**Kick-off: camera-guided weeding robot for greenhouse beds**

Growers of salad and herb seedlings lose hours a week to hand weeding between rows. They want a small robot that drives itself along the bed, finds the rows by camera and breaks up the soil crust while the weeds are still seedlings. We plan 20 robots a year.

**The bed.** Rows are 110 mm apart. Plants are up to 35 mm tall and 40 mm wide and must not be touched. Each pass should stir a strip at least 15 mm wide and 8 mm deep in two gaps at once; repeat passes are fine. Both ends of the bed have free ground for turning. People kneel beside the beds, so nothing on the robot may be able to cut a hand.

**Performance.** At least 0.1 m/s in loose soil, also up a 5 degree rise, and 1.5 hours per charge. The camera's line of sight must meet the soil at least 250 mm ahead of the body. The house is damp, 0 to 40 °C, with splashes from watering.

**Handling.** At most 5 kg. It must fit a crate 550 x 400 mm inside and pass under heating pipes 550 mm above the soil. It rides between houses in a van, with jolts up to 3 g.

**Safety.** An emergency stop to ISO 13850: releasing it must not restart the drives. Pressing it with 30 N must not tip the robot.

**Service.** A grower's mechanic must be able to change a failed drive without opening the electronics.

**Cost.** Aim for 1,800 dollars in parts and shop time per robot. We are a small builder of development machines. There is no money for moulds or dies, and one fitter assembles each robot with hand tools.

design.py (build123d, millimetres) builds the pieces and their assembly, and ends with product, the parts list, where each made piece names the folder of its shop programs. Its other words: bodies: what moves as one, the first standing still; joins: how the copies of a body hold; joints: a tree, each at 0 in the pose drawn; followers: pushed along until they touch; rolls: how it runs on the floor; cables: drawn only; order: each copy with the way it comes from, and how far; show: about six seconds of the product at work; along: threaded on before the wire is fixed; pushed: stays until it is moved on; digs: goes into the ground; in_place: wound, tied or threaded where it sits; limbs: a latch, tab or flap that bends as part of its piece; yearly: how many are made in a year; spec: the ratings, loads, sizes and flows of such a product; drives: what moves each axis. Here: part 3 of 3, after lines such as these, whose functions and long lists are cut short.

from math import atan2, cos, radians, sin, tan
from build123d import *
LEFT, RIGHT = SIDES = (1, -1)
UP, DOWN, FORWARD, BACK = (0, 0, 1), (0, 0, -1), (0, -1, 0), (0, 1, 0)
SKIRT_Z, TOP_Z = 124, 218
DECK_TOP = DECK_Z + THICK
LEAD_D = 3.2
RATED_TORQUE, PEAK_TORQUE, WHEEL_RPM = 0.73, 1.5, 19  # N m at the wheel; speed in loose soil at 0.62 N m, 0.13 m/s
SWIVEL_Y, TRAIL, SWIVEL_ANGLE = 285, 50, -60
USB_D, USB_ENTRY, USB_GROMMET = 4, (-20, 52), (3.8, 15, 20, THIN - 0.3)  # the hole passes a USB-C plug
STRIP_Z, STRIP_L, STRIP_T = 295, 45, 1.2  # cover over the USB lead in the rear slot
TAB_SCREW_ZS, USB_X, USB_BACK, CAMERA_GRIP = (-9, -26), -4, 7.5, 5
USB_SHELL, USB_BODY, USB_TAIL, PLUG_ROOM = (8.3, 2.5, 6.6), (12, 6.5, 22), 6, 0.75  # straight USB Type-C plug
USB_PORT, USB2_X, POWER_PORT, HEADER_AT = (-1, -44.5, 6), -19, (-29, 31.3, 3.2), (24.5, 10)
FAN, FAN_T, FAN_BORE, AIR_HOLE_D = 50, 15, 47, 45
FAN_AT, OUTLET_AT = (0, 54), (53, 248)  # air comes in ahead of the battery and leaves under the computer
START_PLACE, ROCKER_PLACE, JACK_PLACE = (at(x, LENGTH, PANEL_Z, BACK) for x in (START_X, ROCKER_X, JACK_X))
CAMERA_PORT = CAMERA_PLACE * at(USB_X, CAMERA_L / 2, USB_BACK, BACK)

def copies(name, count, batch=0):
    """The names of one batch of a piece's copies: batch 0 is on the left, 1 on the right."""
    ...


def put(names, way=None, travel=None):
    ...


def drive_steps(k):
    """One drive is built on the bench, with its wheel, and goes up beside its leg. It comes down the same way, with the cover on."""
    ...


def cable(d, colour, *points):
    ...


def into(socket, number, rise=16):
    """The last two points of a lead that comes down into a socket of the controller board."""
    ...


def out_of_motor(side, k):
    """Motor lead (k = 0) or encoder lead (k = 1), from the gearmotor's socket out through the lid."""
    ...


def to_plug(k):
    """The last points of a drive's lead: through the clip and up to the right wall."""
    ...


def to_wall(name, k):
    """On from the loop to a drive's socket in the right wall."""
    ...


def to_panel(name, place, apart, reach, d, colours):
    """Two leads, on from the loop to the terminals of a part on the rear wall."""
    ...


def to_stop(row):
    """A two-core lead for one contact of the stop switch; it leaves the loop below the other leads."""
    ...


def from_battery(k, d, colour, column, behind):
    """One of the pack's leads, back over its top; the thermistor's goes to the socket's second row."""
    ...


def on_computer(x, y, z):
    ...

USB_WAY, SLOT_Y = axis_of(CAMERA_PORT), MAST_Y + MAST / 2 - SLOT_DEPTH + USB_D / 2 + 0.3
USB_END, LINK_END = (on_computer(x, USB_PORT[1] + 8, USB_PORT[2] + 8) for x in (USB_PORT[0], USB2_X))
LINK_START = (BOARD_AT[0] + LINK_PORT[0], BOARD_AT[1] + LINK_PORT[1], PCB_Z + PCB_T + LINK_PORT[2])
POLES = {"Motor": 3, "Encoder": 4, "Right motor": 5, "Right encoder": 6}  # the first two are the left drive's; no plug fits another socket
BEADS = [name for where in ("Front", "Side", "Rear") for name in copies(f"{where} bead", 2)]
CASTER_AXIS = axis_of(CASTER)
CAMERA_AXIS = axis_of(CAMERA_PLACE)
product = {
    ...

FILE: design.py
    # Rails: battery 11.1 V (J1, with its thermistor) -> 5 A fuse F1 -> power switch -> system rail, 2.3 A at work, 4 A with both motors at their limit.
    #        A 12.6 V 2 A charger feeds the fuse through diode D3, which keeps the charge socket dead.
    #        The pack's protection board has a sensor of its own and bars charging outside 0 to 45 C, also with the power switch off.
    #        Motor rail 11.1 V, 2.1 A at most, through the stop switch's second contact and relay K1; R10 charges its capacitors before K1 closes.
    #        5.1 V, 5 A from converter U3 and its 10 A choke; 3.4 A is drawn at most.
    # Left motor: bridge U1, limited to 1 A, two-core lead. Right motor: bridge U2, likewise.
    # Left encoder: 5 V through the 0.1 A fuse F2, four-core lead, to microcontroller A1. Right encoder: F3, likewise. A1 stops a wheel that stalls.
    # Stop switch: a two-core lead for each contact. Its first contact, the start button and the coil of K1 lie in series, and K1 holds itself across the button:
    #        after a stop only the start button closes it again. A1 reads the stop, the hold and the motor rail.
    # Watchdog: timer U5 keeps the coil's transistor Q1 on only while A1 pulses it; 0.1 s without a pulse drops K1. R5 holds its input low while A1 is in reset.
    # Computer: 5.1 V 3 A from J3 through the 4 A fuse F4 to its USB-C socket; USB leads to A1 and to the camera. Fan: 5 V on J4, two leads.
    # Inertial module A2, the motor-current shunt and the battery divider are on the board.
    # Drives, stop, start, power switch and charge socket share one latched 24-way plug, J2. Its loop and the camera's lead let the cover stand beside the deck.
    "cables": [
        *[cable(LEAD_D, "black", *out_of_motor(LEFT, k), ((10, 25 - 2 * k, 94 + 8 * k), (-1, -0.25, -0.03)), ((-56, 8 - 5 * k, 96 + 6 * k), (-1, -0.25, 0.15)),
                ((-104 + 2 * k, -9, 119 + 4 * k), (-1, -0.3, 0.6)), ((-132 + 2 * k, -12, 137 + 3 * k), (-0.7, 0.5, 0.8)), *to_plug(k))
          for k in (0, 1)],
        cable(LEAD_D, "black", *out_of_motor(RIGHT, 0), ((-40, 34, 80), DOWN), ((-46, 28, 55), (-0.6, -0.5, -0.6)), ((-65, 8, 55), (-0.6, -0.6, 0.6)),
              ((-83, -7, 80), (-0.6, -0.3, 0.75)), ((-125, -13, 116), (-0.7, 0, 0.8)), ((-137, -9, 135), (-0.3, 0.6, 0.8)), *to_plug(2)),
        cable(LEAD_D, "black", *out_of_motor(RIGHT, 1), ((-41, 22, 107), FORWARD), ((-55, 6, 108), (-1, -0.3, 0.15)), ((-104, -3, 118), (-1, -0.15, 0.5)),
              ((-130, -7, 133), (-0.7, 0.2, 0.8)), *to_plug(3)),
        *[to_wall(name, k) for k, name in enumerate(("left motor", "left encoder", "right motor", "right encoder"))],
        to_stop(-1), to_stop(1), *to_panel("power", ROCKER_PLACE, 7, 15, 2.4, ("red", "red")),
        *to_panel("start", START_PLACE, 7, 19, 1.6, ("green", "green")), *to_panel("charge", JACK_PLACE, 4, 13, 1.8, ("black", "red")),
        cable(USB_D, "black", (tuple((CAMERA_PORT * Pos(0, 0, USB_BODY[2] + USB_TAIL)).position), USB_WAY), ((USB_X - 1, 45, 399), DOWN), ((USB_X - 1, 44, 382), (0.05, -0.2, -1)),
              ((0, SLOT_Y, STRIP_Z + STRIP_L + 3), DOWN), ((0, SLOT_Y, STRIP_Z - 3), DOWN), ((-3, 36, 268), (-0.5, 0.7, -1)), ((*USB_ENTRY, TOP_Z + 6), DOWN),
              ((*USB_ENTRY, TOP_Z - 10), DOWN), ((0, USB_ENTRY[1], 186), (1, 0, 0)), ((70, USB_ENTRY[1], 186), (1, 0, 0)), ((104, 88, 186), BACK),
              ((104, 135, 180), BACK), ((78, 160, 170), (-1, 0, -0.2)), ((USB_END[0], USB_END[1] - 20, USB_END[2]), BACK), (USB_END, BACK)),
        from_battery(0, 2.4, "black", 2, 0), from_battery(1, 2.4, "red", 1, 0), from_battery(2, 2, "white", 1, -5.5),
        cable(3.5, "red", (on_computer(*POWER_PORT), (-1, 0, 0)), (on_computer(POWER_PORT[0] - 14, POWER_PORT[1] + 3, 19), UP),
              (on_computer(POWER_PORT[0] - 24.5, POWER_PORT[1] - 8, 34), (-1, -1, 0)), *into("computer", 1.5, 17)),
        cable(LEAD_D, "grey", (LINK_START, (-1, 0, 0)), ((LINK_START[0] - 16, LINK_START[1], 172), UP), ((LINK_START[0], LINK_START[1] - 4, 186), (1, -0.3, 0)),
              ((-10, 168, 183), (1, -0.5, -0.1)), ((18, 161, 172), (1, 0, -0.3)), ((LINK_END[0], LINK_END[1] - 22, LINK_END[2]), BACK), (LINK_END, BACK)),
        *[cable(1.2, colour, ((FAN_AT[0] - FAN / 2, FAN_AT[1] + 10 + 2.5 * k, DECK_TOP + 12), (-1, 0, 0)), ((-70, 82 + 2 * k, 153), (-1, 0.7, 0)),
                ((-88 + 2 * k, 120, 152), BACK), ((-95 + 2 * k, 162, 160), (0, 1, 0.6)), ((-88 + 2.5 * k, 182, 176), (0.3, 1, 0)), *into("fan", k + 1))
          for k, colour in enumerate(("red", "black"))],
    ],
    "order": [
        put("Deck-1"), put(copies("Board standoff", 4) + copies("Computer standoff", 4), DOWN, 15),
        put(copies("Housing nut", 8) + copies("Scraper nut", 4) + copies("Dowel", 8), UP, 12),
        put(copies("Cover bracket", 4) + copies("Rear bracket", 2), DOWN, 20), put(copies("Bracket screw", 12), UP, 15),
        put(copies("Fan filter", 2), DOWN, 10), put(copies("Outlet screw", 4), DOWN, 15),
        put("Fan-1", UP, 15), put(copies("Fan screw", 4), DOWN, 30), put("Fan guard-1", UP, 10), put(copies("Fan nut", 4), UP, 10),
        put(copies("Filter pad", 2), DOWN, 10), put(copies("Filter cap", 2), DOWN, 15),
        *drive_steps(0), *drive_steps(1),
        {"group": "caster wheel", "steps": [
            put("Caster wheel-1"), put(["Caster bearing outer-1", "Caster bearing inner-1"], CASTER_AXIS, 15),
            put(["Caster bearing outer-2", "Caster bearing inner-2"], [-v for v in CASTER_AXIS], 15), put("Caster axle-1", CASTER_AXIS, 40),
            put("Spacer-2", CASTER_AXIS, 12), put("Spacer-3", [-v for v in CASTER_AXIS], 12)]},
        {"group": "swivel block", "steps": [
            put("Swivel block-1"), put(["Swivel bearing outer-1", "Swivel bearing inner-1"], DOWN, 12)]},
        put("@swivel block", DOWN, 20), put(copies("Block screw", 4), UP, 15),
        {"group": "fork", "steps": [
            put("Fork-1"), put("Spindle-1", UP, 10), put(copies("Crown screw", 2), DOWN, 15), put("@caster wheel", DOWN, 70),
            put("Axle screw-1", CASTER_AXIS, 15), put("Axle screw-2", [-v for v in CASTER_AXIS], 15)]},
        put("@fork", DOWN, 70), put("Sleeve-1", UP, 55), put(["Swivel bearing outer-2", "Swivel bearing inner-2"], UP, 30),
        put("Spacer-1", UP, 25), put("Spindle nut-1", UP, 20),
        put("Battery tray-1", UP, 20), put(copies("Tray screw", 4), UP, 20),
        put("Controller board-1", UP, 20), put(copies("Board screw", 4), UP, 15), put("Computer-1", UP, 20), put(copies("Computer screw", 4), UP, 25),
        put("Battery-1", UP, 25), {"group": "strap", "steps": [put("Battery strap-1"), put("Battery pad-1", DOWN, 40)]},
        put("@strap", UP, 40), put(copies("Strap screw", 2), UP, 40), put("Edge gasket-1", UP, 80),
        {"group": "camera", "steps": [put(["Camera-1", "Camera glass-1"]), put("Camera bracket-1", CAMERA_AXIS, 30), put(copies("Camera screw", 2), CAMERA_AXIS, 15)]},
        {"group": "mast", "steps": [
            put("Mast-1"), put("Slot nut-1", DOWN, 35), put("Slot nut-3", UP, 40), put("Slot nut-2", UP, 20),
            put("@camera", UP, 40), put(copies("Tab screw", 2), BACK, 15), put("Camera plug-1", USB_WAY, 40), put("Slot cover-1", BACK, 10)]},
        {"group": "post", "steps": [put("Mast post-1"), put("Post seal-1", UP, 5)]},
        {"group": "cover", "steps": [
            put("Cover-1"), put(copies("Foot nut", 2), DOWN, 15), put(BEADS) | {"in_place": "poured"}, put("Roof liner-1", DOWN, 95),
            put(copies("Socket seal", 4), (-1, 0, 0), 5), put([f"{use} socket-1" for use in POLES], (-1, 0, 0), 15), put(copies("Socket nut", 4), (1, 0, 0), 12),
            put(["Stop label-1", "Button seal-1"], UP, 5), put("Stop switch-1", UP, 35), put("Stop switch nut-1", DOWN, 95),
            put(["Button seal-2", "Power switch gasket-1", "Socket seal-5"], BACK, 5),
            put(["Start button-1", "Power switch-1", "Charge socket-1"], BACK, 35), put(["Start button nut-1", "Socket nut-5"], FORWARD, 35), put("Charge cap-1", BACK, 10),
            put("Cable hook-1", UP, 10), put("Mast foot-1", UP, 10), put(copies("Foot screw", 2), UP, 20),
            put("@mast", UP, 40), put("@post", DOWN, 95), put("Mast screw-1", DOWN, 95), put("Clamp screw-1", FORWARD, 15), put("Roof grommet-1", UP, 10)]},
        # The cover stands beside the deck while its two plugs go in; then it is lowered until the post and the rear ledges carry it.
        put("@cover", UP, 100), put("Lead clip-1", (-1, 0, 0), 10),
        put(copies("Cover screw", 2, 0), (1, 0, 0), 12), put(copies("Cover screw", 2, 1), (-1, 0, 0), 12), put(copies("Cover screw", 2, 2), BACK, 12),
        put([f"{use} plug-1" for use in POLES], (-1, 0, 0), 10),
    ],
    "show": [
        {"move": {"caster swivel": -SWIVEL_ANGLE, "roll": 120}, "seconds": 1.4},
        {"move": {"roll": 510}, "seconds": 3, "steady": True},
        {"move": {"caster swivel": 180 - SWIVEL_ANGLE, "roll": 350}, "seconds": 2},
    ],
    "spec": {"grams": 4000, "volts": 11.1, "watts": 25, "run_hours": 1.5,
             "loads": [{"joint": name, "newton_metres": PEAK_TORQUE} for name in ("left wheel", "right wheel")]},
}
